Hand-over note, customer visit

The customer is a toy company. It already sells a 2.4 GHz handset and a charging lead, and runs its own hand-assembly lines. It now needs a four-wheeled radio-controlled toy tank that shoots soaked gel beads, to sell beside the handset: 100,000 a year.

**Driving.** Children play indoors on hard floors and short carpet. The tank must drive forwards, sideways and diagonally, and spin on the spot. They want 0.8 m/s, a 15° ramp driven forwards, and all four wheels on the floor when one of them stands on a 10 mm edge.

**Shooting.** Beads are 7 to 8 mm when soaked, and they drip. It should hold 20 g of them, fire at least two a second and carry 4 m. No bead may leave with more than 0.08 J. The child aims the gun: at least 80° to each side and from level to 25° up.

**Size and mass.** Packed with the gun level, it goes into an existing 300 × 170 × 200 mm box. Ready to run, it weighs 600 g at most.

**Power.** One 3.7 V lithium-ion cell, charged outside the toy. The customer's lead ends in an XT30 plug. At least 15 minutes of mixed play per charge.

**Safety.** EN 71-1 and EN 62115 apply. The battery opens only with a tool, and its fastener must not get lost. The toy has to take falls of 850 mm onto a hard floor. It must stop when the radio signal is lost.

**Service.** The customer's repair desk swaps wheels, axles and guns. It has cross-head screwdrivers and no soldering iron.

**Price.** 9 euros ex works, without handset, lead and beads. The buyer was firm on this and will drop features that a child doesn't notice before paying more.

Processes and suppliers are open.

The designer's answer:

**What the floor and the ramp ask**

I size for the full 600 g, which is 5.9 N, or 1.5 N a wheel. On a 15° ramp, with a tenth of the weight lost in rolling, the car needs 5.9 × (sin 15° + 0.1) = 2.1 N. On wheels of 35.5 mm radius that is 2.1 × 35.5 / 4 = 19 mN·m each. For 0.8 m/s they turn at 215 rpm. The fall is the hard case: 0.6 kg from 850 mm brings 5 J, perhaps onto one wheel.

**Going sideways in 170 mm**

Steering every wheel would take four more drives, which 9 euros doesn't carry. Plain omni-wheels set at 45° in the corners need no steering, but a wheel 71 across and 34 wide then fills (71 + 34) / √2 = 74 mm of width. Two abreast leave 22 mm of the box for the body. Mecanum wheels stand straight, so I take those, with one motor for each wheel.

Each has seven rollers at 45°. A roller's ends lie about 45° apart round the wheel, of its 51° share, and the dip between two is only about 0.1 mm, which nobody feels. Two ABS hubs trap the roller pins between them.

A pin is 1.5 mm thick and spans 35.6 mm. With 64 N on the wheel it sees about 64 × 6.3 / 0.33 = 1,200 MPa. Stainless steel 420 hardened to 50 HRC should spring back from that; soft wire would stay bent at a third of it, and the roller would jam. Stainless also stands the drips.

**Four motors in two axles**

Motors in the chassis would need jointed shafts to sprung wheels. Instead, each axle is a case with two 130-size motors back to back, their faces 57.2 mm apart. Three gear stages of module 0.5 give 28 × 34 × 35 / 9³ = 45.7 to 1. At 13,000 rpm the wheel makes 284 rpm, or 1.06 m/s.

With 92 % a stage, the motor's rated 0.7 mN·m becomes 25 mN·m at the wheel, against the 19 needed; stall gives 132. Gears are acetal. The 3 mm steel shafts run in plain 3.2 mm moulded bores, since ball bearings would add cost that no child notices.

**Keeping four wheels down**

On a rigid frame one wheel hangs in the air at a 10 mm edge, and a mecanum car with three wheels down veers off. Each axle therefore hangs on two lower links and a wishbone, all nylon. Their eyes are flared so that they rock on their posts; only the wishbone's hinge on the chassis is a plain pin. The wishbone swings 19° and the axle twists 10° each way, which is 116 × tan 10° = 20 mm between its wheels. The 10 mm edge needs 5°. Four acetal struts with coil springs carry the chassis and form the end stops.

**A spring that caps the energy**

Two flywheels would be simple, but they squeeze soft wet beads, and their energy changes with speed. A spring piston has a ceiling. The main spring pushes with 4.3 N at rest and 7.2 N when cocked, over about 10.8 mm: (4.3 + 7.2) / 2 × 10.8 = 62 mJ. Even a perfect shot stays under 0.08 J.

A fifth motor of the same type draws the piston through 61.9 to 1, which gives 34 mN·m rated. The rack asks (7.2 + 1.0) × 3.5 = 29 mN·m with ring friction, and about 30 with the rest. That margin is thin, but stall torque is five times higher. Gear wheel, four-tooth sector and nozzle cam are one moulding, so nobody can assemble the timing wrongly.

**Beads to the breech**

The hopper is a funnel in the hump on the gun. Its floor falls 36° behind the throat, so it still slopes 6° toward the throat with the gun 30° up. A fin on the nozzle and a finger on the tappet stir the beads at every shot. A silicone ring of 6.8 mm bore holds even a 7 mm bead until the air comes. The barrel is aluminium tube, 9 × 7.5 mm and 67 long.

**Aimed by hand**

Two servos would eat a large part of 9 euros, so the price decides: the child turns the gun. A greased silicone ring, squeezed by a tenth, holds the yaw. A sprung 4 mm ball clicks every 7.5° of pitch. Moulded stops end them at 90° to each side and at 0 and 30°.

**One cell, five motors**

Four wheel motors at 0.37 A and the launcher at 0.4 A draw 1.9 A. An 800 mAh cell of size 14500 gives 0.8 / 1.9 h = 25 minutes. With everything stalled it gives about 5.3 A, or 6 A when full. That is all the switch is rated for, so each motor has its own resettable fuse, which cuts a stall off in under a second. The controller stops all motors when the signal is lost. A hood on the chassis cover keeps drips off the board. The launcher's motor lies right under the hopper's throat, and nothing shows yet that it stays dry; how drips are led past it has to be worked out, then tried with wet beads.

Four leads run from each axle to a plug on the board, gripped where they leave the axle. The launcher's two pass through the turret's 15 mm bore, with slack for the yaw, to a plug on the cover.

**What 100,000 a year asks of the shapes**

Nearly everything is injection moulded. ABS serves for shells and cases, mostly with 1.2 mm walls; acetal for gears, struts and sliding pieces; nylon for links and piston. Visible shells have 1° of draft, and window edges lean 3° where the tool's halves shut on each other. The body is one moulding with a slide on each side.

Rollers need 2.8 million of each piece a year, so their cores are simple PP mouldings under stretched TPE tyres. Wheel shafts and wishbone pins are cold headed and zinc plated. The silicone ring and buffer are compression moulded.

**Building it and opening it again**

Pinions, output gears and couplers are pressed on first. Motors and gears are laid into the lower axle half and closed in. The board is screwed into the chassis, then the axles are hung on it and plugged in, and the cover closes it. The launcher is built in its left casing half, then closed into gun, pedestal and roof. Wheels and cell come last.

A wheel comes off with one screw. An axle has five pivot screws and a plug, reached with its wheels, the body and the cover off. With the body off, the gun leaves with its pedestal after two retainer screws and a plug.

**Check against the brief**

The changes asked for under bead load and falls aren't in the model that follows. Both hold up its release, because both alter moulds.

- Directions: met on hard floors by four separate drives. On carpet the hubs' lobes, only 0.8 mm inside the rolling radius, may drag; to be tested. Speed: met, about 1 m/s. Ramp: met, 19 of 25 mN·m.
- 10 mm edge: the travel is there; whether the light car presses all four wheels down is to be tested.
- Bead load: missed. The hump takes about 22 beads, 5 g. Twenty grams need some 33 cm³, and I kept the gun low. The hump and its hopper must grow upward to that volume, for which the box leaves 200 − 174 = 26 mm; the new height has to be worked out, and whether the pitch clicks still hold the heavier gun has to be tested.
- Rate: met by the drive, about three strokes a second. Some strokes may find no bead, because beads can arch over the throat; to be tested.
- Energy: met, 0.06 J at most. Carry of 4 m: to be tested; I expect over 5 m with the gun raised.
- Aim: met, 90° and 0 to 30°. The gun's tail clears the body's humps by only about 0.9 mm.
- Box: 256 × 150 × 174 mm as drawn, and 267 long with the springs fully in, which fits; the height is to be checked again with the taller hump.
- Mass: 460 g nominal; piece by piece I reach nearer 520 g. To be weighed again after the changes: the 28 roller pins weigh 16 g, and at twice the thickness they add 3 × 16 = 48 g. With 20 g of beads that makes 588 g, before the hump grows. Of the 600 g allowed, 12 g are left for the taller hump and the stronger shafts; if they need more, other pieces must get lighter.
- Cell, XT30 lead and 15 minutes: met, about 25 by current.
- Battery access: met; the door's screw is captive.
- Falls: missed when the car lands on a wheel; other landings are to be tested. The roller pins spring back from about 64 N. Even spread evenly over 20 mm, which is more than a wheel's travel, 5 J on one wheel means 5 / 0.02 = 250 N. The soft wheel shafts come next: the wheel's middle stands 12.8 mm outside their bore, so 100 N brings a 3 mm shaft to 100 × 12.8 / 2.65 = 480 MPa, about where it stays bent. Some inside corners and boss roots are also left sharp. The pins must become thicker and the shafts stronger, both worked out from the force measured in drops onto one wheel, and those corners and roots need radii; this costs some mass, and wider bores in cores and hubs.
- Handset: open. The board's radio must speak its 2.4 GHz protocol, and the handset needs controls for sideways, spin and fire; the customer has to be asked about both.
- Signal loss: handled in firmware, to be tested. EN 71-1 and EN 62115: to be tested.
- Service: met with a cross-head driver.
- Price: not costed. Five equal motors, plain bores and the hand-aimed gun serve it, but pieces, moulds and assembly must be priced against the 9 euros before release.

design.py (build123d, millimetres) builds the pieces and their assembly, and ends with product, the parts list, where each made piece names the folder of its shop programs. Its other words: bodies: what moves as one, the first standing still; joins: how the copies of a body hold; joints: a tree, each at 0 in the pose drawn; stops: copies that meet at the end of a range; loops: pins that close a linkage; couples: gears, screws, belts and cables; followers: pushed along until they touch; rolls: how it runs on the floor; springs: their two ends; cables: drawn only; order: each copy with the way it comes from, and how far; show: about six seconds of the product at work; along: threaded on before the wire is fixed; yearly: how many are made in a year; spec: the ratings, loads, sizes and flows of such a product; drives: what moves each axis; tools: tool points with their payload. Part 1 of 4:

FILE: design.py
"""RC gel-blaster tank on four mecanum wheels."""
import math
from functools import cache
from itertools import groupby

from build123d import *


def polar(radius, angle, centre=(0, 0)):
    return centre[0] + radius * math.cos(math.radians(angle)), centre[1] + radius * math.sin(math.radians(angle))


# Moulding and screws
WALL = 1.2
RIB = 1.0
DRAFT, HIDDEN_DRAFT = math.tan(math.radians(1)), math.tan(math.radians(0.7))
SHUT_OFF = math.tan(math.radians(3))  # the edges of windows, where the mould's halves shut on each other
CORNER_R, ROOT_R = WALL / 2, WALL / 4  # inside corners between walls; the roots of ribs and bosses
PLAY = 0.2  # running clearance of moulded fits
SCREW_D, SCREW_HEAD, SCREW_HEAD_H = 2.3, 4.4, 1.9  # ISO 7049 type tapping screw
PILOT_D = 1.8
CLEAR_D = 2.5
RECESS_D = 4.8
BOSS_D = 2 * SCREW_D
TIP_ROOM = 0.6  # under a screw's tip
PIN_D, PIN_HOLE_D = 2.0, 1.98  # steel pins and their press fit

# Panel lines
GROOVE_W, GROOVE_DEEP = 1.0, 0.4
RECESS_DEEP = 0.25

# Wheels: z is the wheel's axis, outward from its middle plane
WIDTH = 150
WHEELBASE = 185
WHEEL_R = 35.5
HUB_FACE = 17
WHEEL_Y = WIDTH / 2 - HUB_FACE
ROLLERS, ROLLER_ANGLE, ROLLER_CIRCLE = 7, 45, 28
TYRE_HALF, TYRE_END_D, TYRE_MOUTH = 16.5, 10.8, 8.6
TYRE_HOLLOW, TYRE_GROOVES = 12.2, 8
CORE_HALF, CORE_STUB_D = 17.6, 4.2
CORE_COLLAR = (13, 14.8)  # from, to
CORE_DISCS, CORE_DISC_T, CORE_RAIL_Y = 4, 1, 3
ROLLER_PIN_D, ROLLER_PIN_L = 1.5, 41  # hardened
LOBE = [(30.2, -5.9), (29.5, 3.5), (29.5, 11.5), (30.9, 14.6), (30.2, 17), (27.8, 19.2)]  # one seventh of the star
LOBE_PANEL = [(22.2, 1.4), (28.3, 4.4), (28.3, 12.2), (19, 12.2)]
LOBE_FOOT, LOBE_THICK = 9.5, 4
VALLEY_TOP, VALLEY_Z = 14.8, 11.6
HUB_PARTING = 13
DISH_R, DISH_FLOOR, DISH_STEPS = 20, 9.5, 4
DISH_STEP = (1.35, 1.8)  # across, down
CAP_R, CAP_Z = 8, 11
BOLTS = 8  # imitation bolts round the centre hole
BOLT_CIRCLE = 6.2
CENTRE_HOLE_D = 6
HUB_SEAT, HUB_JOINT, HUB_SCREW_CIRCLE = 2.6, 0.5, 11.5
HUB_SCREW_LOBES = (0, 2, 4)
COUPLER_HEX = 7  # 7 mm wheel hexagon
COUPLER_NOSE_D, COUPLER_BACK, COUPLER_SHOULDER = 5.4, -12.5, -3.5
HUB_SCREWS = [polar(HUB_SCREW_CIRCLE, 360 / ROLLERS * k) for k in HUB_SCREW_LOBES]

# Motors (size 130) and gears
MOTOR_D, MOTOR_FLATS, MOTOR_L = 20.1, 15.1, 25
MOTOR_CAP, MOTOR_TABS = 5, 3
MOTOR_SHAFT_D, MOTOR_SHAFT_L, MOTOR_BOSS_D = 2, 9, 6.1
MOTOR_BOSS_H, MOTOR_TAB_X = 1.6, 6.6
MOTOR_RPM = 13000
MOTOR_RATED = 0.0007  # N m
MOTOR_STALL = 0.0037  # N m
STAGE_EFFICIENCY = 0.92
MODULE = 0.5
PRESSURE_ANGLE = 20
BACKLASH = 0.1
PINION_TEETH = 9
SHIFT = 0.35  # profile shift of the pinions
DRIVE_TEETH, LAUNCHER_TEETH = (28, 34, 35), (33, 38, 36)  # the wheels of the three stages
WHEEL_WIDE = 2.5
GEAR_BOSS, GEAR_L, GEAR_HUB_D = 0.4, 6.6, 5.8
GATE_RELIEF_D, THRUST_BOSS_D = 4.4, 3.2  # a gear's gate mark runs free: in a relief of the axle's wall, or round a boss of the launcher
PINION_L, PINION_GAP = 3.4, 1.8
SHAFT_D = 3
SHAFT_HEAD = (4.6, 1.2)  # across, thick
COUPLER_GRIP = 8
OUTPUT_HUB_L = 4.5

# Axles: x points away from the car's middle, the halves part at z = 0
DRIVE_SPANS = [MODULE * (PINION_TEETH + teeth) / 2 for teeth in DRIVE_TEETH]
DRIVE_X = [-sum(DRIVE_SPANS[k:]) for k in range(4)]  # motor, two gear pins, wheel shaft
MOTOR_FACE, GEAR_START, GEAR_PIN_L = 28.6, 1.5, 10
AXLE_HALF, AXLE_TOP = 38.1, 11.4
TUBE_D, TUBE_END = 7, 45.2
BEARING_RIB = (23.7, 25.8)  # from, to
SHAFT_L = WHEEL_Y + COUPLER_BACK + COUPLER_GRIP - BEARING_RIB[0] + PLAY
AXLE_SEAT, EAR_SEAT = 2.2, 1.8
AXLE_SCREWS = [(-11, 18), (-11, -18)]
AXLE_EARS = [(-42.6, 10), (-42.6, -10)]
AXLE_BOSS_TOP = 7.8
WIRE_SLOT = (2.3, 0.45)  # half-width, height in each half: the halves grip the four leads
# Suspension: pivots as (x, z) of the front half, and their planes
LINK_INNER, LINK_OUTER, LINK_Y = (16, 63), (48, 42.7), 23.8
WISHBONE_INNER, WISHBONE_APEX = (27.5, 74.5), (67.6, 51.5)
WISHBONE_PIN_GRIP, WISHBONE_PIN_TAIL = 52, 2.5  # from head to push nut, and on to the tip
WISHBONE_PIN_HEAD = (4, 0.8)  # across, thick
PUSH_NUT_SIZE = (6, 0.9, 0.25)  # across, high, thick
STRUT_TOP, STRUT_FOOT, STRUT_Y = (50.5, 88), (61.5, 51.5), 30
LINK_L = math.dist(LINK_INNER, LINK_OUTER)
WISHBONE_L = math.dist(WISHBONE_INNER, WISHBONE_APEX)
STRUT_L = math.dist(STRUT_TOP, STRUT_FOOT)
POST_D, POST_L = 4.2, 4.2
LUG_T = 3.2
EYE_D, EYE_W, EYE_FLARE = 7.6, 3.2, 0.4
BAR_H, BAR_T, BAR_HOLE_D = 5, 2.2, 2.3
LINK_HOLES = 5
WISHBONE_HOLES_X = (7, 16, 21, 26)
WISHBONE_KNEE = (11.4, 13.2)  # inside, outside
WISHBONE_T = 3.4
STRUT_TRAVEL = 10.6
STRUT_SEAT = 5.8  # from an eye to its spring seat
STRUT_SEAT_D, STRUT_TUBE_D, STRUT_ROD_D = 10.4, 7.2, 3
STRUT_KEY = (1.6, 4.4, 1.2)  # long, wide, thick
STRUT_STEP = 0.7
STRUT_SPRING = {"wire": 0.55, "outer": 9, "active_coils": 8, "free_length": 32.5, "fitted_length": round(STRUT_L - 2 * STRUT_SEAT, 2)}
FLANGE_D, FLANGE_T = 6.5, 0.6
FLANGE_SCREW_D, FLANGE_SCREW_L, FLANGE_PILOT_D = 2, 6, 1.6

TUB_X, TUB_Y, TUB_TOP = 56, 20, 92
DECK = 76
BAY_X, BAY_FOOT = 31, 55.5
COVER_T = 1.1
COVER_SCREWS = [(x, y) for x in (-50.7, 50.7) for y in (-13, 13)]
HOOD = (-48.2, 7, -19.6, 19.6)  # x from, to, y from, to
HOOD_TOP = 102
BOARD_AT, BOARD_SIZE, BOARD_T = (-24.5, 0, 85.4), (45, 35), 1.6
BOARD_HOLES = [(-18.5, -13.5), (18.5, 13.5)]  # from the board's middle, as are the rests, the switch, the sockets and the leads
BOARD_RESTS = [(-20.5, 15.5), (20.5, -15.5)]
SWITCH_AT = (-17.5, 0)
SWITCH_SIZE = (12.7, 6.9, 8)  # long, wide, high
SWITCH_LEVER = (4, 3, 4)  # long, wide, high
SWITCH_TRAVEL, SWITCH_PITCH = 4, 4.7
SOCKETS = {"rear": (-12, 8), "front": (18.5, 5)}  # JST PH, one for each axle
SOCKET_POLES, SOCKET_PITCH, SOCKET_PIN, SOCKET_HOLE_D = 4, 2, 0.5, 0.75
SOCKET_SIZE, PLUG_TOP = (9.9, 4.5, 6), 8  # long, wide, high
LEAD_HOLES = {"cell": ([(-12.6, 0), (-12.6, -3.6)], 1.3), "gun": ([(13, -7.6), (15.6, -7.6)], 0.8), "aerial": ([(2.2, -12.6)], 0.8)}  # places, across
SWITCH_HOLE_D = 1.6
BOARD_HOLE_D, BOARD_CORNER = 2.7, 1.5
AXLE_WINDOWS_X = {"front": 35.5, "rear": -50.7}  # the axles' plugs come up through the deck
CELL_WINDOW = (-14, -2.4, -8.6, -2.2)  # x from, to, y from, to: the cell's socket goes down through it
CELL_PLUG_SIZE, CELL_PLUG_AT = (11, 10.2, 5.2), (-13, -10.2, 58.3)  # each half of an XT30 pair: long, wide, high; where the two meet
GUN_PLUG_SIZE, GUN_PLUG_AT = (14, 7.4, 5.6), (18, 1)  # a JST SM socket on the cover: long, wide, high; its mouth
GUN_PLUG_JAWS, GUN_PLUG_BARB = (-10.3, -4.7), 0.35  # two hooks hold it: from, to
CELL_D = 14.6
CELL_X = (-23, 29)  # from, to
CELL_AT = (6, 65)  # y, z
BULKHEADS_X, BULKHEAD_FOOT = (-LINK_INNER[0], LINK_INNER[0]), 59  # they cradle the cell and tie the link posts together
POST_PAD = (14, 2.3)  # the bay's wall round a link post: long, thick
DOOR_SCREW = (11.5, -12)
DOOR_SEAT = 57
DOOR_THREAD, DOOR_SCREW_L, DOOR_SCREW_HEAD = 2.5, 6, (5, 2.1)  # M2.5; across, high
DOOR_WAIST, DOOR_LIP_D = (1.8, 2.4), 2  # across, long; the thread is driven through the door's lip once, and then can't fall out
NUT_SIZE, NUT_FLOOR = (5, 2), 59.6  # ISO 4032 M2.5: across flats, high
NUT_PEG = (3.6, 0.8)  # a cross at its tip: wide, thick
DOOR_HOOKS_X = (-8, 8)
DOOR_HOOK_Z = (57, 58.2)  # from, to

# Body, in the product's frame: corners (x, half-width, z) of its armour plates
ROOF, SKIRT, BODY_WALL = 117.5, 55, 1.2
BODY_RIM = [(-100, 89.5), (-57, 89.5), (-49, 78.5), (-44.8, 63), (24, 63), (37.3, 92), (41, 95.3), (67, 95.3), (71, 91), (79.2, 91), (80.5, 81.5), (100, 81.5)]
BODY_MIDDLE = {
    "cabin": [(-42, 18.5, ROOF), (5, 18.5, ROOF), (-44, 22, 115), (7, 22, 115), (10.5, 23.2, 109), (-50, 31, SKIRT), (16, 31, SKIRT)],
    "cowl": [(0, 17.5, 112), (42, 17.5, 111), (0, 22.5, 109.3), (43, 22.5, 108.3), (-2, 31, SKIRT), (50, 31, SKIRT)],
    "hatch": [(0, 10, 117.2), (23, 9.5, 116.8), (0, 12, 116.3), (24.5, 11.5, 115.8), (33, 14, 109), (-2, 20, 105), (34, 18, 105), (-3, 21, SKIRT), (35, 19, SKIRT)],
    "bonnet": [(38, 14, 108.8), (68, 13, 108.4), (75, 15, 105), (38, 22, 106), (71, 22, 104.5), (85.5, 21, 86), (82, 30, 86), (86.3, 22, SKIRT), (82.8, 31, SKIRT), (36, 31, SKIRT)],
    "tail": [(-40, 17, 117.3), (-62, 18, 110.5), (-76, 20, 101), (-86.5, 22, 98.5), (-85, 26, 97), (-88.5, 22.5, SKIRT), (-86.5, 27, SKIRT), (-38, 27, SKIRT)],
    "deck block": [(-68, 15, 111.5), (-78.5, 15, 112), (-84.5, 16.5, 108), (-85.6, 21, 101.5), (-66, 21.5, 101.5), (-86.6, 22, SKIRT), (-64, 22.5, SKIRT)],
    "door": [(-33.9, 32.6, 112), (-15.5, 32.6, 113), (2.9, 33.3, 103.9), (11, 34.5, 89), (-35, 22, 113), (-5.6, 22, 115.5), (8.5, 22, 108), (15.5, 26, 92), (-44, 37.2, SKIRT), (26, 37.2, SKIRT)],
    "ledge": [(-42, 27, 91.5), (26, 27, 89.8), (-42, 33.8, 91), (26, 33.8, 89.3), (-43, 35.5, SKIRT), (27, 35.5, SKIRT)],
    "sill": [(-40, 34, 80.2), (22, 34, 80.2), (-39.5, 38, 79.3), (21.5, 38, 79.3), (-42, 38.8, SKIRT), (24, 38.8, SKIRT)],
}
BODY_SIDES = {
    # the humps and their caps stand low enough for the raised gun's tail to swing over them
    "hump": [(-76, 31.2, 98.7), (-64, 30.6, 110), (-48.5, 30.3, 115.4), (-39.8, 30.6, 109), (-36.2, 31.5, 92.5), (-82, 33.5, SKIRT), (-33, 33.5, SKIRT), (-78, 24, 101.5),
             (-63.5, 24, 112.8), (-49, 24, 116.6), (-44.5, 24, 117), (-35, 25, 110.5), (-63, 14, 107.5), (-46, 14, 113), (-83, 12, SKIRT), (-31, 12, SKIRT)],
    "rear wing": [(-90, 44.6, 93.5), (-55, 44.6, 93.5), (-44, 45, 78), (-38.3, 45.6, SKIRT), (-88, 38.6, 98), (-52.5, 38.6, 98), (-40, 38.6, 84.5), (-29.5, 38.6, SKIRT),
                  (-93, 41, 92.5), (-94, 42, SKIRT), (-91.5, 45.6, SKIRT), (-89, 23, 99), (-51, 23, 99.5), (-38.5, 23, 85), (-93.5, 22, 93), (-94.6, 21, SKIRT), (-28, 21, SKIRT)],
    "front wing": [(35.5, 44.6, 99.8), (70.5, 44.6, 99.8), (75, 44.8, 91), (15.5, 45.6, SKIRT), (75.7, 45.6, SKIRT), (30.5, 38.6, 104.3), (72.5, 38.6, 104.3), (78, 38.6, 92), (8, 38.6, SKIRT),
                   (78.7, 38.6, SKIRT), (29.5, 19, 105), (73, 19, 105), (78.4, 19, 92), (7, 18, SKIRT), (79.1, 18, SKIRT)],
}
BODY_TRIM = {  # solid details on each side
    "door cap": [(-31, 32.3, 112), (-12.5, 32.3, 112.8), (-27, 26.5, 116.3), (-19.5, 26.5, 116.8), (-28, 22, 115.5), (-18, 22, 116), (-33, 21, 112), (-10, 21, 112)],
    "hump cap": [(-48.5, 25, 117.7), (-44.5, 25, 118), (-48.5, 22.5, 117.7), (-44.5, 22.5, 118), (-50.6, 27.2, 112.4), (-41.5, 27.2, 112.4), (-50.6, 21, 112.4), (-41.5, 21, 112.4)],
    "light bar": [(37.5, 43.3, 102), (67, 43.3, 102), (36.7, 40.3, 104.2), (68, 40.3, 104.2), (37, 43.7, 100), (67.5, 43.7, 100), (36, 39.3, 103.2), (68.7, 39.3, 103.2)],
    "wing strip": [(30.8, 35, 105.6), (62, 35, 105.6), (30.5, 32.5, 105.8), (62.3, 32.5, 105.8), (30.3, 36, 103.8), (63, 36, 103.8), (30, 32, 103.8), (63.3, 32, 103.8)],
    "wing notch": [(-50.5, 36, 99.2), (-46.5, 37, 94.8), (-42, 37.5, 91), (-40.8, 37.5, 86), (-52.5, 37, 97), (-50, 30, 99.8), (-41, 30, 91.5), (-40, 30, 86), (-53, 30, 97)],
    "bonnet panel": [(46, 15.5, 109.5), (64, 15, 109.2), (46, 22, 106.9), (68, 22, 105.6), (45.3, 14.5, 107.8), (65, 14, 107.5), (45.3, 22.6, 104.8), (69, 22.6, 104)],
    "head lamp": [(68, 17, 108.2), (73, 17, 107.6), (76.5, 18, 103), (74, 23, 102), (69, 22.5, 105.5), (67, 14, 107), (76, 14, 104), (67.5, 23, 103.5), (76.8, 14, 98), (76.8, 18, 98), (74.3, 23.2, 98)],
}
BODY_CRESTS = {  # solid details across the middle
    "scoop": [(50.5, 5, 111.6), (56, 5, 111.4), (64, 6, 108), (48.5, 7, 108), (57, 7, 108)],
    "cowl vent": [(33, 7, 112.8), (41, 7, 112.5), (32, 8, 110.5), (42, 8, 110.5)],
    "deck handle": [(-74.5, 12, 113.6), (-77.5, 12, 113.6), (-72.5, 14, 111.2), (-80, 14, 111)],
}
DECK_RIBS_X = (-79, -75.2, -71.4)
DECK_RIB = [(15, 112.2), (17, 111), (21.9, 102.5), (22, 101), (20.6, 101), (14.5, 111)]  # half-width, z
SIDE_RELIEF = {  # outline (x, z), then (half-width, inset) at its foot and its top
    "sill band": ([(-38, 79), (-34, 79), (-28.8, 70.8), (6.5, 70.8), (11.5, 62), (-32, 62)], (37.5, 0), (39.5, [0.9, 0.9, 0.9, 0.9, 0.1, 0.1])),
    "belt": ([(-34, 103), (-23, 103), (-9.5, 90.2), (23.5, 90.2), (22.5, 85.8), (-19.5, 85.8), (-28, 93), (-34, 93)], (33, 0), (36.4, [4.5, 2, 3, 0.3, 0.2, 0.2, 0.2, 1])),
    "step": ([(-17.5, 98), (0, 98), (7, 88.5), (-10, 88.5)], (33, 0), (35.7, [7, 2.5, 0.2, 0.5])),
    "intake frame": ([(-43, 93.5), (-26.5, 94.5), (-11.5, 79), (-17, 79), (-29.5, 89.5), (-42, 89.5)], (33, 0), (37.2, [2.2, 1.4, 0.1, 0.3, 0.2, 0.1])),
    "intake floor": ([(-39, 86), (-29, 86), (-19, 79), (-38, 79)], (34, 0), (37.3, [4.5, 2.5, 0.1, 0.1])),
    "door latch": ([(-34, 112), (-26.5, 112), (-25.5, 108), (-33.5, 108)], (32, 0), (33.9, [2.8, 0.4, 0.1, 0.4])),
    "door stop": ([(10, 93.5), (16, 93), (18, 88), (10, 88)], (27, 0), (34.6, [1.8, 1.2, 0.2, 0.2])),
}
LOUVRES = [(84.4, 35.9, -28.5), (83.2, 36.7, -26.5), (82, 37.5, -24.5)]  # on the intake's floor: z, half-width, front end
LOUVRE_BACK, LOUVRE_T = -38.5, 1.5
DOOR_WINDOW = ((7.2, 29.3), [(2.6, 0.6), (-2.3, 2.4), (-2.3, -1.6), (1.7, -3)])  # on the door's front bevel: its spot in plan, its outline
SILL_TEETH_X = (-7, 2.5, 12)
SILL_TOOTH = ([(-2.5, 79), (2.5, 79), (2.5, 88), (-2.5, 88)], (34, 0), (37.7, [0.1, 0.4, 5, 0.4]))  # as the side relief
BODY_LINES = [[(x, side * y) for x, y in line] for line in ([(7.5, 12.3), (23, 11.9), (30, 15.8), (11.5, 17.2), (7.5, 12.3)], [(-65, 9), (-45, 9)]) for side in (1, -1)]
MUD_GUARD = ((62, 81.7, 23, 24.6), 81.5)  # plan, foot
TAIL_GUARD = ((-86.3, -84.7, -22, 22), 80)  # plan, foot
BODY_KEEL = ((-38.5, -34), [(19, 88), (30.2, 88), (30, 96), (25.8, 105.8), (19.5, 105.8)])  # cored out under the valley between hump and door: x from, to, and (half-width, z)
BODY_SCREWS, BODY_SEAT = [(36, 30), (36, -30), (-32.8, 29.5), (-32.8, -29.5)], 91.2
YAW_X, YAW_RANGE = -16, 90
COLLAR_FOOT = 111.3
RETAINER_SCREW_X, RETAINER_SCREW_Y, RETAINER_T = 6, 15, 2
RETAINER_SCREWS = [(YAW_X - RETAINER_SCREW_X, side * RETAINER_SCREW_Y) for side in (1, -1)]
SPIGOT_D = 20
SPIGOT_GROOVE_D = 17.8
SPIGOT_BORE = 15
YAW_LUG = (13.5, 2.5, 114.9)  # reach, half-width, foot

# Turret: x along the barrel, y up, z toward the right side; the origin is on the pitch axis
PIVOT = (-7.5, 0, 139.5)  # the pitch axis in the product's frame
PITCH_POSE = 7.5
PITCH_MOST = 30
BORE_Y = 11  # the barrel's axis above the pitch axis
GUN_HALF = 20.5
GUN_PLATES = {  # outlines at their half-widths
    "housing": [(14, [(-52, 19), (-50.9, 6), (-46, 3), (-35, 0.8), (20, 0.8), (20, 13), (13, 20), (-46, 22)]), (GUN_HALF, [(-41, 19.3), (-41, 3.8), (-34, 1.2), (19.6, 1.2), (19.6, 9), (9, 19.3)])],
    "hopper": [(9.5, [(-46, 12), (-45.5, 21), (-42, 26.8), (-27, 30.6), (8, 32.3), (11.5, 32), (25.5, 19.5), (25.5, 12)]), (14, [(-27, 29.9), (6, 31.2)]),
               (17.5, [(-42, 13), (-40, 22.5), (17, 19), (17, 13)]), (19, [(-27, 26), (6, 25.3)]), (GUN_HALF - 0.3, [(-38, 14), (-38, 20.5), (12, 20.5), (12, 14)])],
    "crest": [(9.8, [(-29, 26), (-27.5, 30.5), (-23, 33), (-5, 34.2), (6.5, 34.2), (10.8, 32.3), (10.8, 26)]), (12.5, [(-26, 27), (-24, 30.6), (6, 32), (8, 31.2), (8, 27)])],
    "nose": [(6, [(14, -2.6), (27, -2.4), (31, 0.6), (45, 13), (45, 18), (11, 19.8), (11, 1)]), (8.6, [(45, 14), (45, 16), (37, 9), (31, 1.5)]), (12, [(27, -1.6)]), (17, [(12, 19.2)]),
             (18.5, [(21, -1.8), (14.5, -2)]), (19, [(22.5, 8), (12, 18)]), (GUN_HALF - 0.2, [(12, 1), (18.5, 1), (19, 8)])],
    "shroud": [(4.3, [(24, -0.2), (89.5, 2), (90.5, 3.5), (90.5, 16.5), (89.5, 17.9), (24, 19.2)]), (8, [(25, 3.4), (90, 5), (90, 15.5), (25, 17)])],
    "trunnion plate": [(GUN_HALF - 0.1, [(-12, 8), (-12, 1.5), (-4, -6), (4, -6), (10, 1.5), (10, 8)])],
}
GUN_TRIM = {  # solid fittings round the screws
    "rear sight": [(3.8, [(17, 21), (23, 17), (32.5, 17.5), (29, 23.9), (18.5, 24.5)]), (5.4, [(20, 21), (23.5, 17.3), (31, 17.8), (28.3, 23.3), (20, 23.5)])],
    "sight base": [(3.6, [(65, 17), (89, 17), (86.5, 19.6), (73, 22.7), (70, 22.5), (67.3, 20.6)]), (5.4, [(67, 17.1), (86, 17.1), (84, 18.6), (73, 22.3), (70.2, 22.1), (68, 20.3)])],
    "muzzle lug": [(4.5, [(73.5, 3), (78, -1.3), (84, -1.3), (88.5, 3), (87.5, 5.6), (75.5, 5.6)]), (8.3, [(76.5, 4.5), (79, 0.6), (83.6, 0.6), (86.5, 4.5)])],
}
SHROUD_SLOTS_X, SHROUD_SLOT = (42.8, 50), [(-2.2, 1.8), (-1.2, 8.6), (0, 9.6), (1.2, 8.6), (0.3, 1.8)]  # sunk, and carried on under the shroud
FRONT_SIGHT = [(1.1, [(72.5, 20), (84, 19), (80, 23), (76, 23.2)]), (1.9, [(74, 20.2), (82.5, 19.5), (79.5, 22.2), (76.5, 22.3)])]
SIGHT_LINES = [[(x, 20.2), (x + 0.6, 21.9)] for x in (75.8, 77.2, 78.6)]
GUN_LINES = [[(-47.5, 21), (-46, 17), (-23, 17.5), (-21, 19.7), (23, 19.7)], [(-41.5, 22), (-31, 23), (-27, 26.3), (6, 25.4), (12.3, 20.4)],
             [(-5.5, 32.3), (-3.8, 32.3), (1.5, 27)], [(4.2, 29.4), (7, 26.7)], [(7, 30.7), (8.5, 30.7), (12.5, 26)],
             [(-48, 14), (-46.7, 7)], [(-45.2, 13.4), (-44.1, 7.2)], [(-42.4, 12.8), (-41.8, 9.2)],
             [(23, 11.3), (32, 13.6), (32, 16), (18, 17.6), (16.8, 15.2), (21.8, 11.2)], [(40, 11.8), (52, 11.8), (59, 8.2), (75, 9.4), (78, 11.5), (89.5, 11.5)],
             *[[(x + dx, y) for dx, y in SHROUD_SLOT] for x in SHROUD_SLOTS_X],
             *[[(x - 1.4, 2.6), (x - 1.3, 5.8), (x, 6.7), (x + 1.3, 5.8), (x + 1.3, 2.6)] for x in (60.5, 66, 71.3)]]
DIAMONDS_X = (53, 61.3, 69.6, 78)
DIAMOND_Y = 13.4
DIAMOND = [(-2.9, 0), (0, -1.2), (2.9, 0), (0, 1.2)]
GUN_SCREWS = [  # place, joint, head's seat, length, foot of the boss round the head; the beads pass under the second
    ((-37, 23.4), 7, 10.5, 10, 7), ((3.5, 30.8), 0, 5.4, 10, 4.2), ((26.5, 20.4), 1.2, 2.6, 6, 0), ((72, 18.8), 1.2, 2.6, 6, 0), ((81.5, 3.4), 2.6, 4, 6, 0)]
LAUNCHER_SCREW, LAUNCHER_SEAT = (-38.5, 8), 16.6
CASING_GAP = (-34.3, 18)  # where the launcher hangs out of the shells
BOSS_NOTCH = [(9, -10), (12, 3.2), (19.1, 3.2), (19.3, -10)]  # room for the pedestal's screw boss
MUZZLE_X = 90.5
MUZZLE_D = 9.6
BARREL = (9, 7.5, 10, 77)  # outside, bore, from, to
BARREL_PORTS, BARREL_PORT_D = (16, 21), 3  # where the cylinder's air is spent they let air in behind the bead
BARREL_RIBS_X = (34, 56, 74)
TRUNNION_D = 7
TRUNNION_END = 25.5
STOP_PEG = (10.5, 100)  # radius, angle
STOP_PEG_D, STOP_BUTTRESS = 4.5, 6
DETENT = (21, 165)  # radius, angle
DETENT_STEP = 7.5  # degrees from click to click
DIMPLE = (2.6, 30)  # across, and the slope of its cone
DIMPLE_APEX = GUN_HALF - DIMPLE[0] / 2 * math.tan(math.radians(DIMPLE[1]))
LID_X = (-26.5, -1.5)  # the hopper lid, from and to
LID_LEDGE = 32.8
LID_HALF = 8
LID_HINGE, LID_KNUCKLE = (-23.6, 30.6), 2.6
LID_PIN_D = 2
LID_GRIP = (-14, -10, 0.2)  # a pad on each flank: x from, to, and how much the pair is squeezed in the opening
LID_TAB = (-8.5, 15.5)  # the thumb tab on the left: its back edge, its reach
TAB_OUTLINE = [(-60.5, 11), (-59.8, 10.2), (-51.7, 10.2), (-52.5, 18.3), (-59.5, 18.3), (-60.5, 17.3)]  # the black tab at the back
TAB_HALF = 4
TAB_NECK = (-53, -50.4, 13.4, 16.6)  # x from, to, y from, to
CHEEK_GAP, CHEEK_FACE = GUN_HALF + 0.4, 29.5
CHEEK = [(-37.3, 11.5), (-33, 15.8), (9.5, 17.4), (19.6, 8), (19.6, -4), (15, -9), (-4, -17), (-32.5, -4)]
CHEEK_BEVELS = [(22.5, 0), (26.8, [3, 2.5, 5, 8.3, 6.8, 6.2, 6.9, 3]), (CHEEK_FACE, [7.5, 5, 10, 12.6, 10.8, 9, 9.8, 9])]  # half-width, inset of each edge
CHEEK_BROW = [(22.6, [(-12.5, 15.6), (-11.5, 16.5), (-9, 17.6), (6, 18.2), (7.4, 17), (7.4, 15.6)]), (25.2, [(-10, 14.6), (5.5, 15.2), (5.5, 14.2), (-10, 13.8)])]  # a step in its top edge
CHEEK_LINES = [*[[(x, y), (x + 2.8, y - 2.9)] for x, y in ((-25.5, -1), (-21.5, -2.6), (-17, -4.5))], [(8.3, 15.8), (16, 8.8)], [(7, 14.6), (13, 9.2)]]
CHEEK_PANELS = [[(-21.5, 10.2), (-9.5, 10.2), (-2, 5.8), (-6, -3.2), (-21.5, 1.8)], [(-6.5, 11), (0.3, 11.2), (5.6, 6), (3, 5.2)]]
HEX_BOSS_D, HEX_BOSS_H = 12.6, 1.6
HEX_SOCKET = 7  # across flats
NECK_FOOT, NECK_HALF = ROOF + 0.55 - PIVOT[2], 18.7
NECK = [(16.5, [(-28.6, -19), (11.3, -19), (11.3, -5), (-28.6, -5)]), (NECK_HALF, [(-27.4, -18.9), (10.2, -18.9), (10.2, -5.1), (-27.4, -5.1)])]
PLINTH = [(NECK_HALF + 0.1, [(-32, NECK_FOOT), (14.2, NECK_FOOT), (11.9, -14.6), (-29.2, -14.6)]), (21.4, [(-31.8, NECK_FOOT + 0.06), (14, NECK_FOOT + 0.06), (13.9, -20.8), (-31.6, -20.8)])]
PLINTH_LINES = [[(-22.3, -20.6), (-19.8, -16), (-12.5, -16.2), (-7.5, -20.6)]]
GUN_ROOM = [(-45, -17), (-26, -17), (-22, -14.2), (-13.6, -14.2), (-13.3, -13.2), (5, -11.6), (30, -11.6), (30, 30), (-45, 30)]  # where the gun swings between the cheeks
CHEEK_ROOT = (-22, 8, -17.6, -14.8)  # a gusset where the cheek stands on the plinth
CHEEK_SCREW = polar(15.6, PITCH_POSE - 9)
CHEEK_TOE = [(-20, -13), (-13, -16), (0, -17.5), (14, -12), (14, -5.8), (6, -8.8), (-2, -13.4), (-13, -10.8), (-20, -9.6)]  # and its wall is doubled where it leaves the neck
NECK_SCREW = (8, -18.2)
YAW_RING = (17.5, 1.5)  # friction ring: bore, cord
YAW_RING_Z = 113.4
DETENT_D = 4  # a steel ball
DETENT_SPRING = {"wire": 0.3, "outer": 3.2, "active_coils": 5, "free_length": 7.7, "fitted_length": 4.7}

# Launcher, in the turret's frame, with its gears on the left
CASING_HALF, CASING_WALL, CASING_RIBS_X = 10.4, 1.2, {1: (-28, -8, 15), -1: (15,)}
CASING_FLOOR = CASING_HALF - 1.3  # the motor's face lies on the left one
CASING_BACK, CASING_FRONT = -48.9, 24.5
CASING_FOOT = [(CASING_BACK, 6.3), (-43.5, 4.3), (-35.5, 2.6), (-33.5, 2.4), (-28, -7.1), (-22.5, -10.1), (-17.5, -10.3), (-15.2, -13), (-8.7, -13.7), (6.5, -13.7), (9.9, -8.2), (10.7, 3.2)]
CASING_TOP = [(CASING_FRONT, 15.2), (-2.5, 15.2), (-11.5, 22), (-33.2, 22), (-33.5, 19.7), (-47.4, 19.7), (CASING_BACK, 18.9)]
CASING_LUGS = [(20.6, 3.2), (20.8, 0.9), (23.2, -0.3), (25.7, 1.1), (25.7, 5), (CASING_FRONT, 6)], [(-27.8, 22), (-27.9, 24.6), (-29.2, 25.9), (-31.8, 25.9), (-33.1, 24.6)]
CASING = CASING_FOOT + CASING_LUGS[0] + CASING_TOP[:3] + CASING_LUGS[1] + CASING_TOP[3:]
CASING_SCREWS = [(-30.5, 23.3), (-14, -10), (23.2, 2.3)]
GEAR_COVER_SCREWS = [(-36, 15.4), (5.6, -6.8)]
GEAR_COVER_SEAT = 16.6
PAWL_SLOT = 0.5  # the cover is located by the gears' pins; the pawl's pin has so much room toward them
GEAR_COVER = [  # two plates, with the hopper's valley between their tops
    [(14.9, [(-39.6, 13), (-33.5, 2.4), (-28, -7.1), (-22.5, -10.1), (7.4, -10.5), (9.7, -8), (10.7, 7), (8.3, 13), (3.5, 15.8), (-37, 15.8)]),
     (18.5, [(-39.4, 13.1), (-34, 6.5), (-21, -1.8), (3, -10.3), (7.3, -10.3), (9.5, -7.9), (10.5, 7), (8.2, 12.9), (3.4, 15.7), (-36.9, 15.7)])],
    [(18.4, [(-39.8, 12.9), (-30, 7), (-3, 7), (-2.4, 15.3), (-7.6, 19.3), (-37.5, 19.3), (-39.8, 16.8)])]]
RACK_MODULE = 0.7
SECTOR_FULL, SECTOR_SHIFT = 10, 0.4  # the teeth that a full gear would have, and their profile shift
SECTOR_TEETH, SECTOR_HALF, SECTOR_ROOT_D = 4, 2.2, 5.6
SECTOR_WHEEL_Z = -CASING_HALF - 0.6
SECTOR_PIN_L, SECTOR_PIN_END, LAUNCHER_PIN_GRIP = 24, 18.4, 2
SECTOR_AT = (-20, 0.8)
GUN_MOTOR_AT = (-1.5, -4.6)
LEAD_CLIP = (-14.2, -2.5, 16.2, 19)  # the fork that grips the motor's leads: x, y, floor, top
FIRST_GEAR_ANGLE = 80  # seen from the motor
SECTOR_TURN = 15  # the cam pin's angle at rest
SECTOR_LAG = 100  # the first tooth follows so many degrees behind the pin: the nozzle is back before the piston starts, and shut before it flies
LAUNCHER_SPANS = [MODULE * (PINION_TEETH + teeth) / 2 for teeth in LAUNCHER_TEETH]
CAM_RADIUS = 6.2  # the pin that draws the tappet
CAM_D = 2.4
CAM_HUB = (8.9, -5.6)  # across, end
CAM_DWELL = 90  # so many degrees behind the pin the nozzle stays open
CAM_RAMP = [(6.5, 110), (5.5, 135), (4.9, 160), (4.6, 185), (4.35, 215)]  # radius, degrees behind the pin: it eases the nozzle onto the bead, and the spring shuts the last 3.8
AIR_Y = 13.7  # the cylinder's axis; the rack runs under the cylinder, which leaves the gun's middle to the hopper
CYLINDER_X = (-35.3, -17.2)  # from, to
CYLINDER_D, CYLINDER_BORE, CYLINDER_HEAD = 14.1, 11.9, 1.4
CYLINDER_SLOT_END = -32.3
CYLINDER_KEY = (4, 3, 1.2)  # long, wide, high
CYLINDER_RIBS_X, HEAD_RIB_T = (-32.4, -22), 2.2
BUFFER = (8.4, 2)  # the rubber that the piston lands on: bore, thick
SPOUT = (5.7, 2.4, -4.7)  # outside, bore, end
SPOUT_RING, SPOUT_RING_X = (4, 1), -6.1  # O-ring: bore, cord
RING_STRETCH = 0.2  # a groove is so much wider across than its ring's bore
PISTON_X = (-35, CYLINDER_X[1] - CYLINDER_HEAD - BUFFER[1])  # from, to
PISTON_D, PISTON_BORE, PISTON_FLAT = 11.6, 6.3, 18.2
PISTON_RING = (9, 1.5)  # O-ring: bore, cord
PISTON_RING_X = -22.4
RACK_FLANK = SECTOR_AT[0] + 1.4  # the flank that the first tooth meets
RACK_DEPTHS = (0.56, 0.8)  # under and over the rack's middle line
RACK_BACK, RACK_BAR = 6.55, 1.9  # the bar ties the rack to the piston
GUIDE_X = -46.7
GUIDE_SIZE = (6, 4.4, 12)  # hub, stem, length
GUIDE_LUGS = (9, 2.4)  # across both, wide: a bayonet in the casing's back
MAIN_SPRING = {"wire": 0.5, "outer": 5.8, "active_coils": 16, "free_length": 40.5, "fitted_length": 24.4}
NOZZLE_X = (-7.4, 5.4)  # from, to
NOZZLE_D = 7.7
NOZZLE_LUG = (3.6, 11.1, 12.5)  # its slot in the tappet: long, from, to
NOZZLE_TRAVEL = 9.6
STIRRER = (3.1, 1.2, 20.5)  # long, thick, top: a fin on the nozzle that stirs the beads at every shot
TAPPET_Z = (7.25, 8.95)  # from, to
TAPPET_BAR = (10.2, 13.4)  # from, to
TAPPET_FIN = (-19.2, -16.2, 5.4)  # back, face, foot
TAPPET_FINGER = (2.5, 5.5, 5.9, 24)  # back, front, inner face, top: it pushes the beads round the throat from one side, so that they don't arch
TAPPET_SPRING = {"wire": 0.35, "outer": 3.6, "active_coils": 30, "free_length": 34, "fitted_length": 24}
TAPPET_SPRING_AT = (TAPPET_FIN[0] - TAPPET_SPRING["fitted_length"], 7.5, -TAPPET_Z[0])  # it presses straight on the fin's back
TAPPET_GUIDE = (13.5, 0.9)  # the stem inside the spring: long, half-width
FEED_X = (-5.6, 6)  # from, to
FEED_HALF, FEED_TOP, FEED_SLOT = 5.7, 15.1, 4.8
FEED_SOCKET_X = (4.2, 15)  # from, to
THROAT_X, THROAT_D, MOUTH_W = 0.25, 9, 11.6
FEED_BORE = 8.2  # for soaked beads of 7 to 8
BREECH_BORE, BREECH_SQUEEZE, BREECH_BEAD = 6.8, 0.5, 0.2  # the barrel squeezes the ring, the nozzle its raised rim
PAWL_AT = (-31.7, 11.6)
PAWL_TIP = (8.8, 159)  # radius and angle on the sector's wheel
PAWL_TAIL = 4
PAWL_SPRING = {"wire": 0.2, "outer": 2.6, "active_coils": 7, "free_length": 8, "fitted_length": 5.6}
HOPPER_X = (-20.6, 22.5)  # from, to
HOPPER_VALLEY = (-2.5, 14.7)  # the lowest point of its underside, at the throat
HOPPER_SLOPES = (PITCH_MOST + 6, 7, 9)  # back, front, sides: the floor falls to the throat at every pitch

WHEEL_TURNS = (20, -8, 183, 160)
SWING = 19  # degrees of the wishbones, 14.5 mm at the wheels
TWIST = 10
LID_OPEN = 103
WIRE_D, CELL_WIRE_D = 1.0, 1.6  # AWG 26 and AWG 20


def inset(outline, by):
    """An outline with its edges moved inward, all alike or each by its own amount."""
    count = len(outline)
    by = by if isinstance(by, (list, tuple)) else [by] * count
    edges = list(zip(outline, [*outline[1:], outline[0]]))
    turn = math.copysign(1, sum(a[0] * b[1] - b[0] * a[1] for a, b in edges))
    lines = []
    for (a, b), step in zip(edges, by):
        nx, ny = turn * (a[1] - b[1]) / math.dist(a, b), turn * (b[0] - a[0]) / math.dist(a, b)
        lines.append((nx, ny, nx * a[0] + ny * a[1] + step))
    return [((c * e - b * f) / (a * e - b * d), (a * f - c * d) / (a * e - b * d))
            for (a, b, c), (d, e, f) in zip([lines[-1], *lines[:-1]], lines)]


def faceted(*rings):
    """A loft with flat facets through rings of corners."""
    faces = [Face(Wire.make_polygon(ring)) for ring in (rings[0], rings[-1])]
    for low, high in zip(rings, rings[1:]):
        faces += [Face(Wire.make_polygon([low[k - 1], low[k], high[k], high[k - 1]])) for k in range(len(low))]
    return Solid(Shell(faces)).fix()


def pad(outline, *levels):
    """An outline extruded along z with bevels: each level is (z, inset)."""
    return faceted(*[[(x, y, z) for x, y in inset(outline, by)] for z, by in levels])


def wall(outline, root, tip):
    """An outline extruded from root to tip, with draft."""
    return pad(outline, (root, 0), (tip, abs(tip - root) * HIDDEN_DRAFT))


def opening(outline, seam, head, seats=()):
    """A window in a moulding, to this outline at its head. Its edges lean outward to the seam; those that are seats have plain draft."""
    return pad(outline, (seam, [-abs(head - seam) * (HIDDEN_DRAFT if k in seats else SHUT_OFF) for k in range(len(outline))]), (head, 0))


def creases(shape, hollow=True, least=50):
    """The edges at which a shape's faces turn by more than so many degrees: its inside corners, or its outside ones."""
    sides = {}
    for face in shape.faces():
        for edge in face.edges():
            sides.setdefault(edge, []).append(face.normal_at(edge @ 0.5))
    pairs = [(edge, *normals) for edge, normals in sides.items() if len(normals) == 2]
    return ShapeList(edge for edge, one, other in pairs if one.get_angle(other) > least and (one.cross(edge % 0.5).dot(other) > 0) == hollow)


def add_rooted(builder, features):
    """Adds ribs or bosses, with a radius at their roots."""
    add(features)
    roots = builder.edges(Select.NEW)
    fillet([edge for edge in creases(builder.part) if edge in roots], ROOT_R)


def cored(room):
    """The room inside a half shell that is open downward, with its corners rounded."""
    return room.fillet(CORNER_R, [edge for edge in creases(room, hollow=False, least=35) if (edge @ 0.5).Z > 0.1])


def at(solid, spot):
    return solid.moved(Location(spot))


def rect(x0, x1, y0, y1):
    return [(x0, y0), (x1, y0), (x1, y1), (x0, y1)]


def block(x0, x1, y0, y1, z0, z1):
    return pad(rect(x0, x1, y0, y1), (z0, 0), (z1, 0))


def hexagon(across_flats, turn=0):
    return [polar(across_flats / math.sqrt(3), turn + 60 * k) for k in range(6)]


def turned(*profile):
    """A profile of (radius, z) revolved about z."""
    return Solid.revolve(Face(Wire.make_polygon([(r, 0, z) for r, z in profile])), 360, Axis.Z)


def rod(d, z0, z1):
    return turned((0, z0), (d / 2, z0), (d / 2, z1), (0, z1))


def post(d, root, tip):
    """A boss or core pin, d across at its tip, with draft."""
    return turned((0, root), (d / 2 + abs(tip - root) * HIDDEN_DRAFT, root), (d / 2, tip), (0, tip))


def pilot(mouth, floor, d=PILOT_D):
    """The hole for a tapping screw, with its lead-in."""
    lead = mouth + math.copysign(0.3, floor - mouth)
    taper = abs(floor - mouth) * HIDDEN_DRAFT / 2
    return turned((0, mouth), (d / 2 + 0.3, mouth), (d / 2 + taper, lead), (d / 2 - taper, floor), (0, floor))


def make_screw(length, d=SCREW_D):
    with BuildPart() as screw:
        add(turned((0, -length), (0.25, -length), (d / 2, 0.8 * d - length), (d / 2, 0), (SCREW_HEAD / 2, 0),
                   (SCREW_HEAD / 2, 1.1), (1.45, SCREW_HEAD_H), (0, SCREW_HEAD_H)))
        with PolarLocations(0, 2, angular_range=180):  # cross recess
            add(pad(rect(-1.2, 1.2, -0.25, 0.25), (SCREW_HEAD_H, 0), (0.7, [0, 0.8, 0, 0.8])), mode=Mode.SUBTRACT)
    return screw.part


def make_pin(length, d=PIN_D):
    with BuildPart() as pin:
        Cylinder(d / 2, length, align=(Align.CENTER, Align.CENTER, Align.MIN))
        chamfer(pin.edges().filter_by(GeomType.CIRCLE), 0.2)
    return pin.part


def make_spring(spring):
    with BuildPart() as coil:
        with BuildSketch():
            Circle(spring["outer"] / 2)
            Circle(spring["outer"] / 2 - spring["wire"], mode=Mode.SUBTRACT)
        extrude(amount=spring["fitted_length"])
    return coil.part


def make_o_ring(bore, cord):
    with BuildPart() as ring:
        Torus((bore + cord) / 2, cord / 2)
    return ring.part


@cache
def facet_planes(corners):
    planes = {}
    for face in ConvexPolyhedron(corners, mode=Mode.PRIVATE).faces():
        normal = face.normal_at()
        planes[tuple(round(v, 4) + 0 for v in normal)] = normal, face.center()
    return list(planes.values())


def armour(corners, by=0.0):
    """The faceted loft round some corners; with by, every facet is moved inward, which gives the room inside a shell."""
    planes = [(normal, spot - normal * by) for normal, spot in facet_planes(tuple(corners))]
    faces = []
    for own, centre in planes:
        ring = [Plane(centre, z_dir=own).from_local_coords(p) for p in rect(-400, 400, -400, 400)]
        for normal, spot in planes:
            out = [(p - spot).dot(normal) - (normal is own) for p in ring]
            ring = [q for k, p in enumerate(ring) for q in
                    [p + (ring[k - 1] - p) * (out[k] / (out[k] - out[k - 1])) for _ in range((out[k] > 0) != (out[k - 1] > 0))] + [p] * (out[k] <= 0)]
        ring = [p for k, p in enumerate(ring) if (p - ring[k - 1]).length > 1e-6]
        if len(ring) > 2:
            faces.append(Face(Wire.make_polygon(ring)))
    return Solid(Shell(faces)).fix()


def room_within(corners, thick):
    """The room inside a faceted shell that is open downward, with a radius on each hard edge."""
    room = plain = armour(corners, thick)
    for edge in creases(plain, hollow=False, least=42):
        if (edge @ 0.5).Z > plain.bounding_box().min.Z + 0.1:
            one, other = (face.normal_at() for face in plain.faces() if edge in face.edges())
            out, run = (one + other).normalized(), edge % 0
            corner = edge @ 0 - run * 5
            start, middle, end = (corner + (way - out / out.dot(one)) * CORNER_R for way in (one, out, other))
            outline = [Edge.make_three_point_arc(start, middle, end), *Wire.make_polygon([end, end + other, corner + out * 2, start + one, start], close=False).edges()]
            room = room.cut(Solid.extrude(Face(Wire(outline)), run * (edge.length + 10))).solids().sort_by(SortBy.VOLUME)[-1]
    return room


def both_sides(corners):
    return [(x, side * y, z) for x, y, z in corners for side in (1, -1)]


def half_shell(*rings):
    """The corners of a moulded half: outlines at their heights above the parting, drafted down past it."""
    high, first = rings[0]
    return [(x, y, -3) for x, y in inset(first, -(high + 3) * DRAFT)] + [(x, y, z) for z, outline in rings for x, y in outline]


def united(solids):
    first, *rest = solids
    return Compound(first.fuse(*rest).solids()) if rest else first


def surface(plates, x, y):
    """Height and normal of the outermost of some armour plates over a spot."""
    tops = []
    for corners in plates:
        heights = [(spot.Z - (normal.X * (x - spot.X) + normal.Y * (y - spot.Y)) / normal.Z, normal) for normal, spot in facet_planes(tuple(corners)) if normal.Z > 1e-4]
        tops.append(min(heights, key=lambda top: top[0]))
    return max(tops, key=lambda top: top[0])

def panel_lines(lines, plates):
    """V-cutters that follow lines over the plates' facets."""
    cutters = []
    for line in lines:
        for a, b in zip(line, line[1:]):
            steps = math.ceil(math.dist(a, b) / 0.25)
            spots = [(a[0] + (b[0] - a[0]) * k / steps, a[1] + (b[1] - a[1]) * k / steps) for k in range(steps + 1)]
            for normal, run in groupby(((spot, *surface(plates, *spot)) for spot in spots), key=lambda step: step[2]):
                run = [Vector(*spot, z) for spot, z, _ in run]
                if len(run) > 2 and normal.Z > 0.3:
                    frame = Plane(run[0], x_dir=normal, z_dir=run[-1] - run[0])
                    vee = [(-GROOVE_DEEP, 0), (GROOVE_DEEP, GROOVE_W), (GROOVE_DEEP, -GROOVE_W)]
                    cutters.append(frame * pad(vee, (-0.25, 0), ((run[-1] - run[0]).length + 0.25, 0)))
    return cutters


def make_roller_tyre():
    crown = WHEEL_R - ROLLER_CIRCLE
    with BuildPart() as tyre:
        with BuildSketch(Plane.XZ):
            with BuildLine():  # the crown follows the wheel's rolling circle
                ThreePointArc((TYRE_END_D / 2, -TYRE_HALF), (crown, 0), (TYRE_END_D / 2, TYRE_HALF))
                Polyline((TYRE_END_D / 2, TYRE_HALF), (TYRE_MOUTH / 2 + 0.2, TYRE_HALF), (TYRE_MOUTH / 2, CORE_COLLAR[1]), (TYRE_MOUTH / 2, CORE_COLLAR[0]))
                ThreePointArc((TYRE_MOUTH / 2, CORE_COLLAR[0]), (TYRE_HOLLOW / 2, 0), (TYRE_MOUTH / 2, -CORE_COLLAR[0]))  # hollow
                Polyline((TYRE_MOUTH / 2, -CORE_COLLAR[0]), (TYRE_MOUTH / 2, -CORE_COLLAR[1]), (TYRE_MOUTH / 2 + 0.2, -TYRE_HALF), (TYRE_END_D / 2, -TYRE_HALF))
            make_face()
        revolve(axis=Axis.Z)
        with BuildSketch(Plane.XZ, mode=Mode.PRIVATE) as groove:
            with BuildLine():
                ends = (TYRE_END_D / 2 + 0.15, -TYRE_HALF), (TYRE_END_D / 2 + 0.15, TYRE_HALF)
                ThreePointArc(ends[0], (crown - 0.5, 0), ends[1])
                Polyline(ends[1], (crown + 1, TYRE_HALF), (crown + 1, -TYRE_HALF), ends[0])
            make_face()
        cutter = extrude(Plane.XZ * groove.sketch_local, amount=0.35, both=True, mode=Mode.PRIVATE)
        with PolarLocations(0, TYRE_GROOVES, 180 / TYRE_GROOVES):
            add(cutter, mode=Mode.SUBTRACT)
    return tyre.part


def make_roller_core():
    """Two bushes and a row of discs on a pair of rails. The discs fill the tyre's hollow, bear it on the pin and keep it from creeping."""
    inner, outer = CORE_COLLAR
    grip, rise, half = TYRE_MOUTH / 2 + 0.15, (TYRE_HOLLOW - TYRE_MOUTH) / 2, CORE_DISC_T / 2
    arc = (inner ** 2 + rise ** 2) / (2 * rise)
    hollow = lambda x: TYRE_HOLLOW / 2 - arc + math.sqrt(arc ** 2 - x ** 2)
    with BuildPart() as core:
        with Locations(Rotation(0, 90, 0), Rotation(0, -90, 0)):
            add(turned((0, inner - 0.1), (grip, inner), (grip, outer - 0.4), (grip - 0.4, outer), (CORE_STUB_D / 2, outer + 0.1), (CORE_STUB_D / 2, CORE_HALF), (0, CORE_HALF)))
        for x in [inner * (2 * k + 1 - CORE_DISCS) / (CORE_DISCS + 1) for k in range(CORE_DISCS)]:
            drafted = pad(rect(x - half, x + half, -8, 8), (-8, 8 * HIDDEN_DRAFT), (0, 0), (8, 8 * HIDDEN_DRAFT))
            add(drafted.intersect(lengthwise(rod(2 * hollow(x), -inner, inner))).solid())
        with Locations((0, CORE_RAIL_Y), (0, -CORE_RAIL_Y)):
            Box(2 * inner + 1, 1.0, 2)
        Cylinder((ROLLER_PIN_D + PLAY) / 2, 2 * CORE_HALF, rotation=(0, 90, 0), mode=Mode.SUBTRACT)
    return core.part


@cache
def hub_star():
    """The lobed outline of a hub, drafted both ways from its parting line."""
    star = [polar(math.hypot(x, y), math.degrees(math.atan2(y, x)) + 360 / ROLLERS * k) for k in range(ROLLERS) for x, y in LOBE]
    return pad(star, (LOBE_FOOT, 0.15), (HUB_PARTING, 0), (HUB_FACE, 0.15))


def pleat(depth):
    """The valley between two lobes: a tab square to its roller's pin, and a flank. Depth 0 is the face, 1 the back."""
    back = (CORE_HALF + PLAY + LOBE_THICK) * math.sqrt(2)
    top = Vector(VALLEY_TOP, back - HUB_FACE, HUB_FACE)
    low = Vector(Vector(LOBE[0]).rotate(Axis.Z, 360 / ROLLERS).X, back - VALLEY_Z, VALLEY_Z)
    run, tab = low - top, Vector(0, -1, 1)
    flank = Vector(*LOBE[1], HUB_FACE).rotate(Axis.Z, 360 / ROLLERS) - low
    flank /= flank.Z
    sink = tab * (WALL / abs(tab.dot(run.cross(flank).normalized()))) + flank * (LOBE_THICK / abs(flank.dot(run.cross(tab).normalized())))
    start = top - sink * depth
    return faceted(*[[p, p + tab * 20, p + flank * 20] for p in (start - run * 0.3, start + run * 2.5)])


@cache
def hub_rim():
    reach, half = (ROLLER_PIN_L / 2 + 0.1) / math.sqrt(2), (ROLLER_PIN_D / 2 + 0.05) / math.sqrt(2)
    slot = [(reach - half, reach + half), (reach + half, reach - half), (reach + half + 0.1, LOBE_FOOT - 1), (LOBE_FOOT - 1 - 2 * half, LOBE_FOOT - 1)]
    pocket = faceted(*[[(ROLLER_CIRCLE + side * (ROLLER_PIN_D / 2 + 0.05 + (reach - z) * DRAFT), y, z) for y, z in slot] for side in (-1, 1)])
    with BuildPart() as rim:
        add(rod(2 * WHEEL_R + 2, HUB_FACE - WALL - 0.1, HUB_FACE))
        with PolarLocations(0, ROLLERS):
            add(pleat(1).intersect(rod(2 * WHEEL_R + 2, LOBE_FOOT, HUB_FACE - 0.5)).solid())
        add(hub_star(), mode=Mode.INTERSECT)
        with PolarLocations(0, ROLLERS):
            add(pleat(0), mode=Mode.SUBTRACT)
            add(pad(LOBE_PANEL, (HUB_FACE, 0), (HUB_FACE - 0.35, 0.3)), mode=Mode.SUBTRACT)
            add(pocket, mode=Mode.SUBTRACT)  # the pin's pocket
        add(rod(2 * DISH_R + 1, 0, HUB_FACE), mode=Mode.SUBTRACT)
    return rim.part


def dish_back():
    """The hidden side of a hub's dish, from the rim to the floor."""
    return [(DISH_R + 0.6, HUB_FACE), (DISH_R + 1.4, HUB_FACE - WALL), (DISH_R - 4.4, DISH_FLOOR - WALL)]


def make_outer_hub(hand):
    across, down = DISH_STEP
    steps = [p for k in range(DISH_STEPS, 0, -1) for p in ((DISH_R - k * across, HUB_FACE - k * down), (DISH_R - k * across + 1, HUB_FACE - k * down))]
    bore = CENTRE_HOLE_D / 2
    with BuildPart() as hub:
        add(hub_rim())
        add(turned(*dish_back(), (CAP_R, DISH_FLOOR - WALL), (CAP_R - 0.7, CAP_Z - WALL), (bore + 1.2, CAP_Z - WALL), (bore + 1.1, HUB_SEAT), (CLEAR_D / 2, HUB_SEAT),
                   (CLEAR_D / 2, HUB_SEAT + 1.4), (bore - 0.1, HUB_SEAT + 1.4), (bore, CAP_Z + 1.2), (bore + 0.9, CAP_Z + 1.2), (bore + 1.2, CAP_Z), (CAP_R, CAP_Z),
                   (CAP_R + 0.8, DISH_FLOOR), (steps[0][0] - 0.3, DISH_FLOOR), *steps, (DISH_R, HUB_FACE)))
        with PolarLocations(BOLT_CIRCLE, BOLTS):  # imitation bolts
            add(turned((0, CAP_Z), (0.95, CAP_Z), (0.85, CAP_Z + 0.6), (0.45, CAP_Z + 0.9), (0, CAP_Z + 0.9)))
        with Locations(*HUB_SCREWS):
            add(post(BOSS_D, DISH_FLOOR - WALL, HUB_JOINT))
            add(pilot(HUB_JOINT, DISH_FLOOR - WALL), mode=Mode.SUBTRACT)
        if hand < 0:
            mirror(about=Plane.XZ, mode=Mode.REPLACE)
    return hub.part


def make_inner_hub(hand):
    """It faces the other way from the outer hub, and is driven by the coupler's hexagon."""
    with BuildPart() as hub:
        add(hub_rim())
        add(turned(*dish_back(), (5.2, DISH_FLOOR - WALL), (5.1, -COUPLER_SHOULDER - WALL), (4, -COUPLER_SHOULDER - WALL), (3.9, PLAY - HUB_SEAT),
                   (COUPLER_NOSE_D / 2 + 0.1, PLAY - HUB_SEAT), (COUPLER_NOSE_D / 2 + 0.2, DISH_FLOOR), (DISH_R - 5, DISH_FLOOR), (DISH_R, HUB_FACE)))
        add(pad(hexagon(COUPLER_HEX + 0.1), (-COUPLER_SHOULDER, 0), (DISH_FLOOR - 0.3, -0.06), (DISH_FLOOR, -0.35)), mode=Mode.SUBTRACT)
        with Locations(*[(x, -y) for x, y in HUB_SCREWS]):
            add(post(RECESS_D + 2 * RIB, DISH_FLOOR - WALL, -HUB_JOINT - 1))
            fillet(creases(hub.part).filter_by_position(Axis.Z, DISH_FLOOR - WALL - 0.1, DISH_FLOOR - WALL + 0.1), ROOT_R)
            add([post(RECESS_D, DISH_FLOOR, 1.5 - HUB_JOINT), rod(CLEAR_D, -HUB_JOINT, 2), post(BOSS_D + PLAY, -HUB_JOINT - 1, -HUB_JOINT)], mode=Mode.SUBTRACT)
        if hand < 0:
            mirror(about=Plane.XZ, mode=Mode.REPLACE)
    return hub.part


def make_coupler():
    with BuildPart() as coupler:
        add(pad(hexagon(COUPLER_HEX), (COUPLER_BACK, -0.04), (COUPLER_SHOULDER - 0.3, 0.05), (COUPLER_SHOULDER, 0.3)))
        add(post(COUPLER_NOSE_D, COUPLER_SHOULDER, HUB_SEAT))
        add([shaft_bore(COUPLER_BACK, COUPLER_BACK + COUPLER_GRIP), pilot(HUB_SEAT, COUPLER_BACK + COUPLER_GRIP)], mode=Mode.SUBTRACT)
    return coupler.part


def gear_outline(teeth, shift, module=MODULE):
    """Involute teeth, the first on +x."""
    angle = math.radians(PRESSURE_ANGLE)
    pitch = module * teeth / 2
    base, root, tip = pitch * math.cos(angle), pitch + module * (shift - 1.25), pitch + module * (shift + (0.9 if shift > 0 else 1))
    involute = lambda a: math.tan(a) - a
    half = lambda r: math.degrees((module * (math.pi / 2 + 2 * shift * math.tan(angle)) - BACKLASH / 2) / (2 * pitch) + involute(angle) - involute(math.acos(min(base / r, 1))))
    radii = (root, (root + tip) / 2, tip) if base - root < 0.25 else (base, (base + tip) / 2, tip)
    edges = []
    for k in range(teeth):
        turn = 360 * k / teeth
        for side in (-1, 1):
            edges.append(Edge.make_three_point_arc(*[polar(r, turn + side * half(r)) for r in radii]))
            if radii[0] > root:
                edges.append(Edge.make_line(polar(root, turn + side * half(root)), polar(base, turn + side * half(base))))
        start, end = turn + half(root), turn + 360 / teeth - half(root)
        edges.append(Edge.make_three_point_arc(polar(tip, turn - half(tip)), polar(tip, turn), polar(tip, turn + half(tip))))
        edges.append(Edge.make_three_point_arc(*[polar(root, a) for a in (start, (start + end) / 2, end)]))
    return Face(Wire(edges))


def teeth_from(outline, z0, z1):
    return Solid.extrude(outline.moved(Location((0, 0, z0))), (0, 0, z1 - z0))


def gear_wheel(teeth):
    """A toothed rim on a web, from z = 0 to WHEEL_WIDE."""
    rim, hub = MODULE * teeth / 2 - 1.9, GEAR_HUB_D / 2
    return teeth_from(gear_outline(teeth, -SHIFT), 0, WHEEL_WIDE).cut(turned((hub, 0), (rim, 0), (rim - 0.2, 1.1), (hub + 0.2, 1.1)))


def shaft_bore(mouth, floor):
    """A press fit on the knurled wheel shaft."""
    lead = mouth + math.copysign(0.3, floor - mouth)
    return turned((0, mouth), (SHAFT_D / 2 + 0.25, mouth), (SHAFT_D / 2 - 0.04, lead), (SHAFT_D / 2 - 0.04, floor), (0, floor))


def make_pinion():
    with BuildPart() as pinion:
        extrude(gear_outline(PINION_TEETH, SHIFT), PINION_L, dir=(0, 0, 1))
        add(turned((0, 0), (1.15, 0), (MOTOR_SHAFT_D / 2 - 0.02, 0.3), (MOTOR_SHAFT_D / 2 - 0.02, PINION_L), (0, PINION_L)), mode=Mode.SUBTRACT)
    return pinion.part
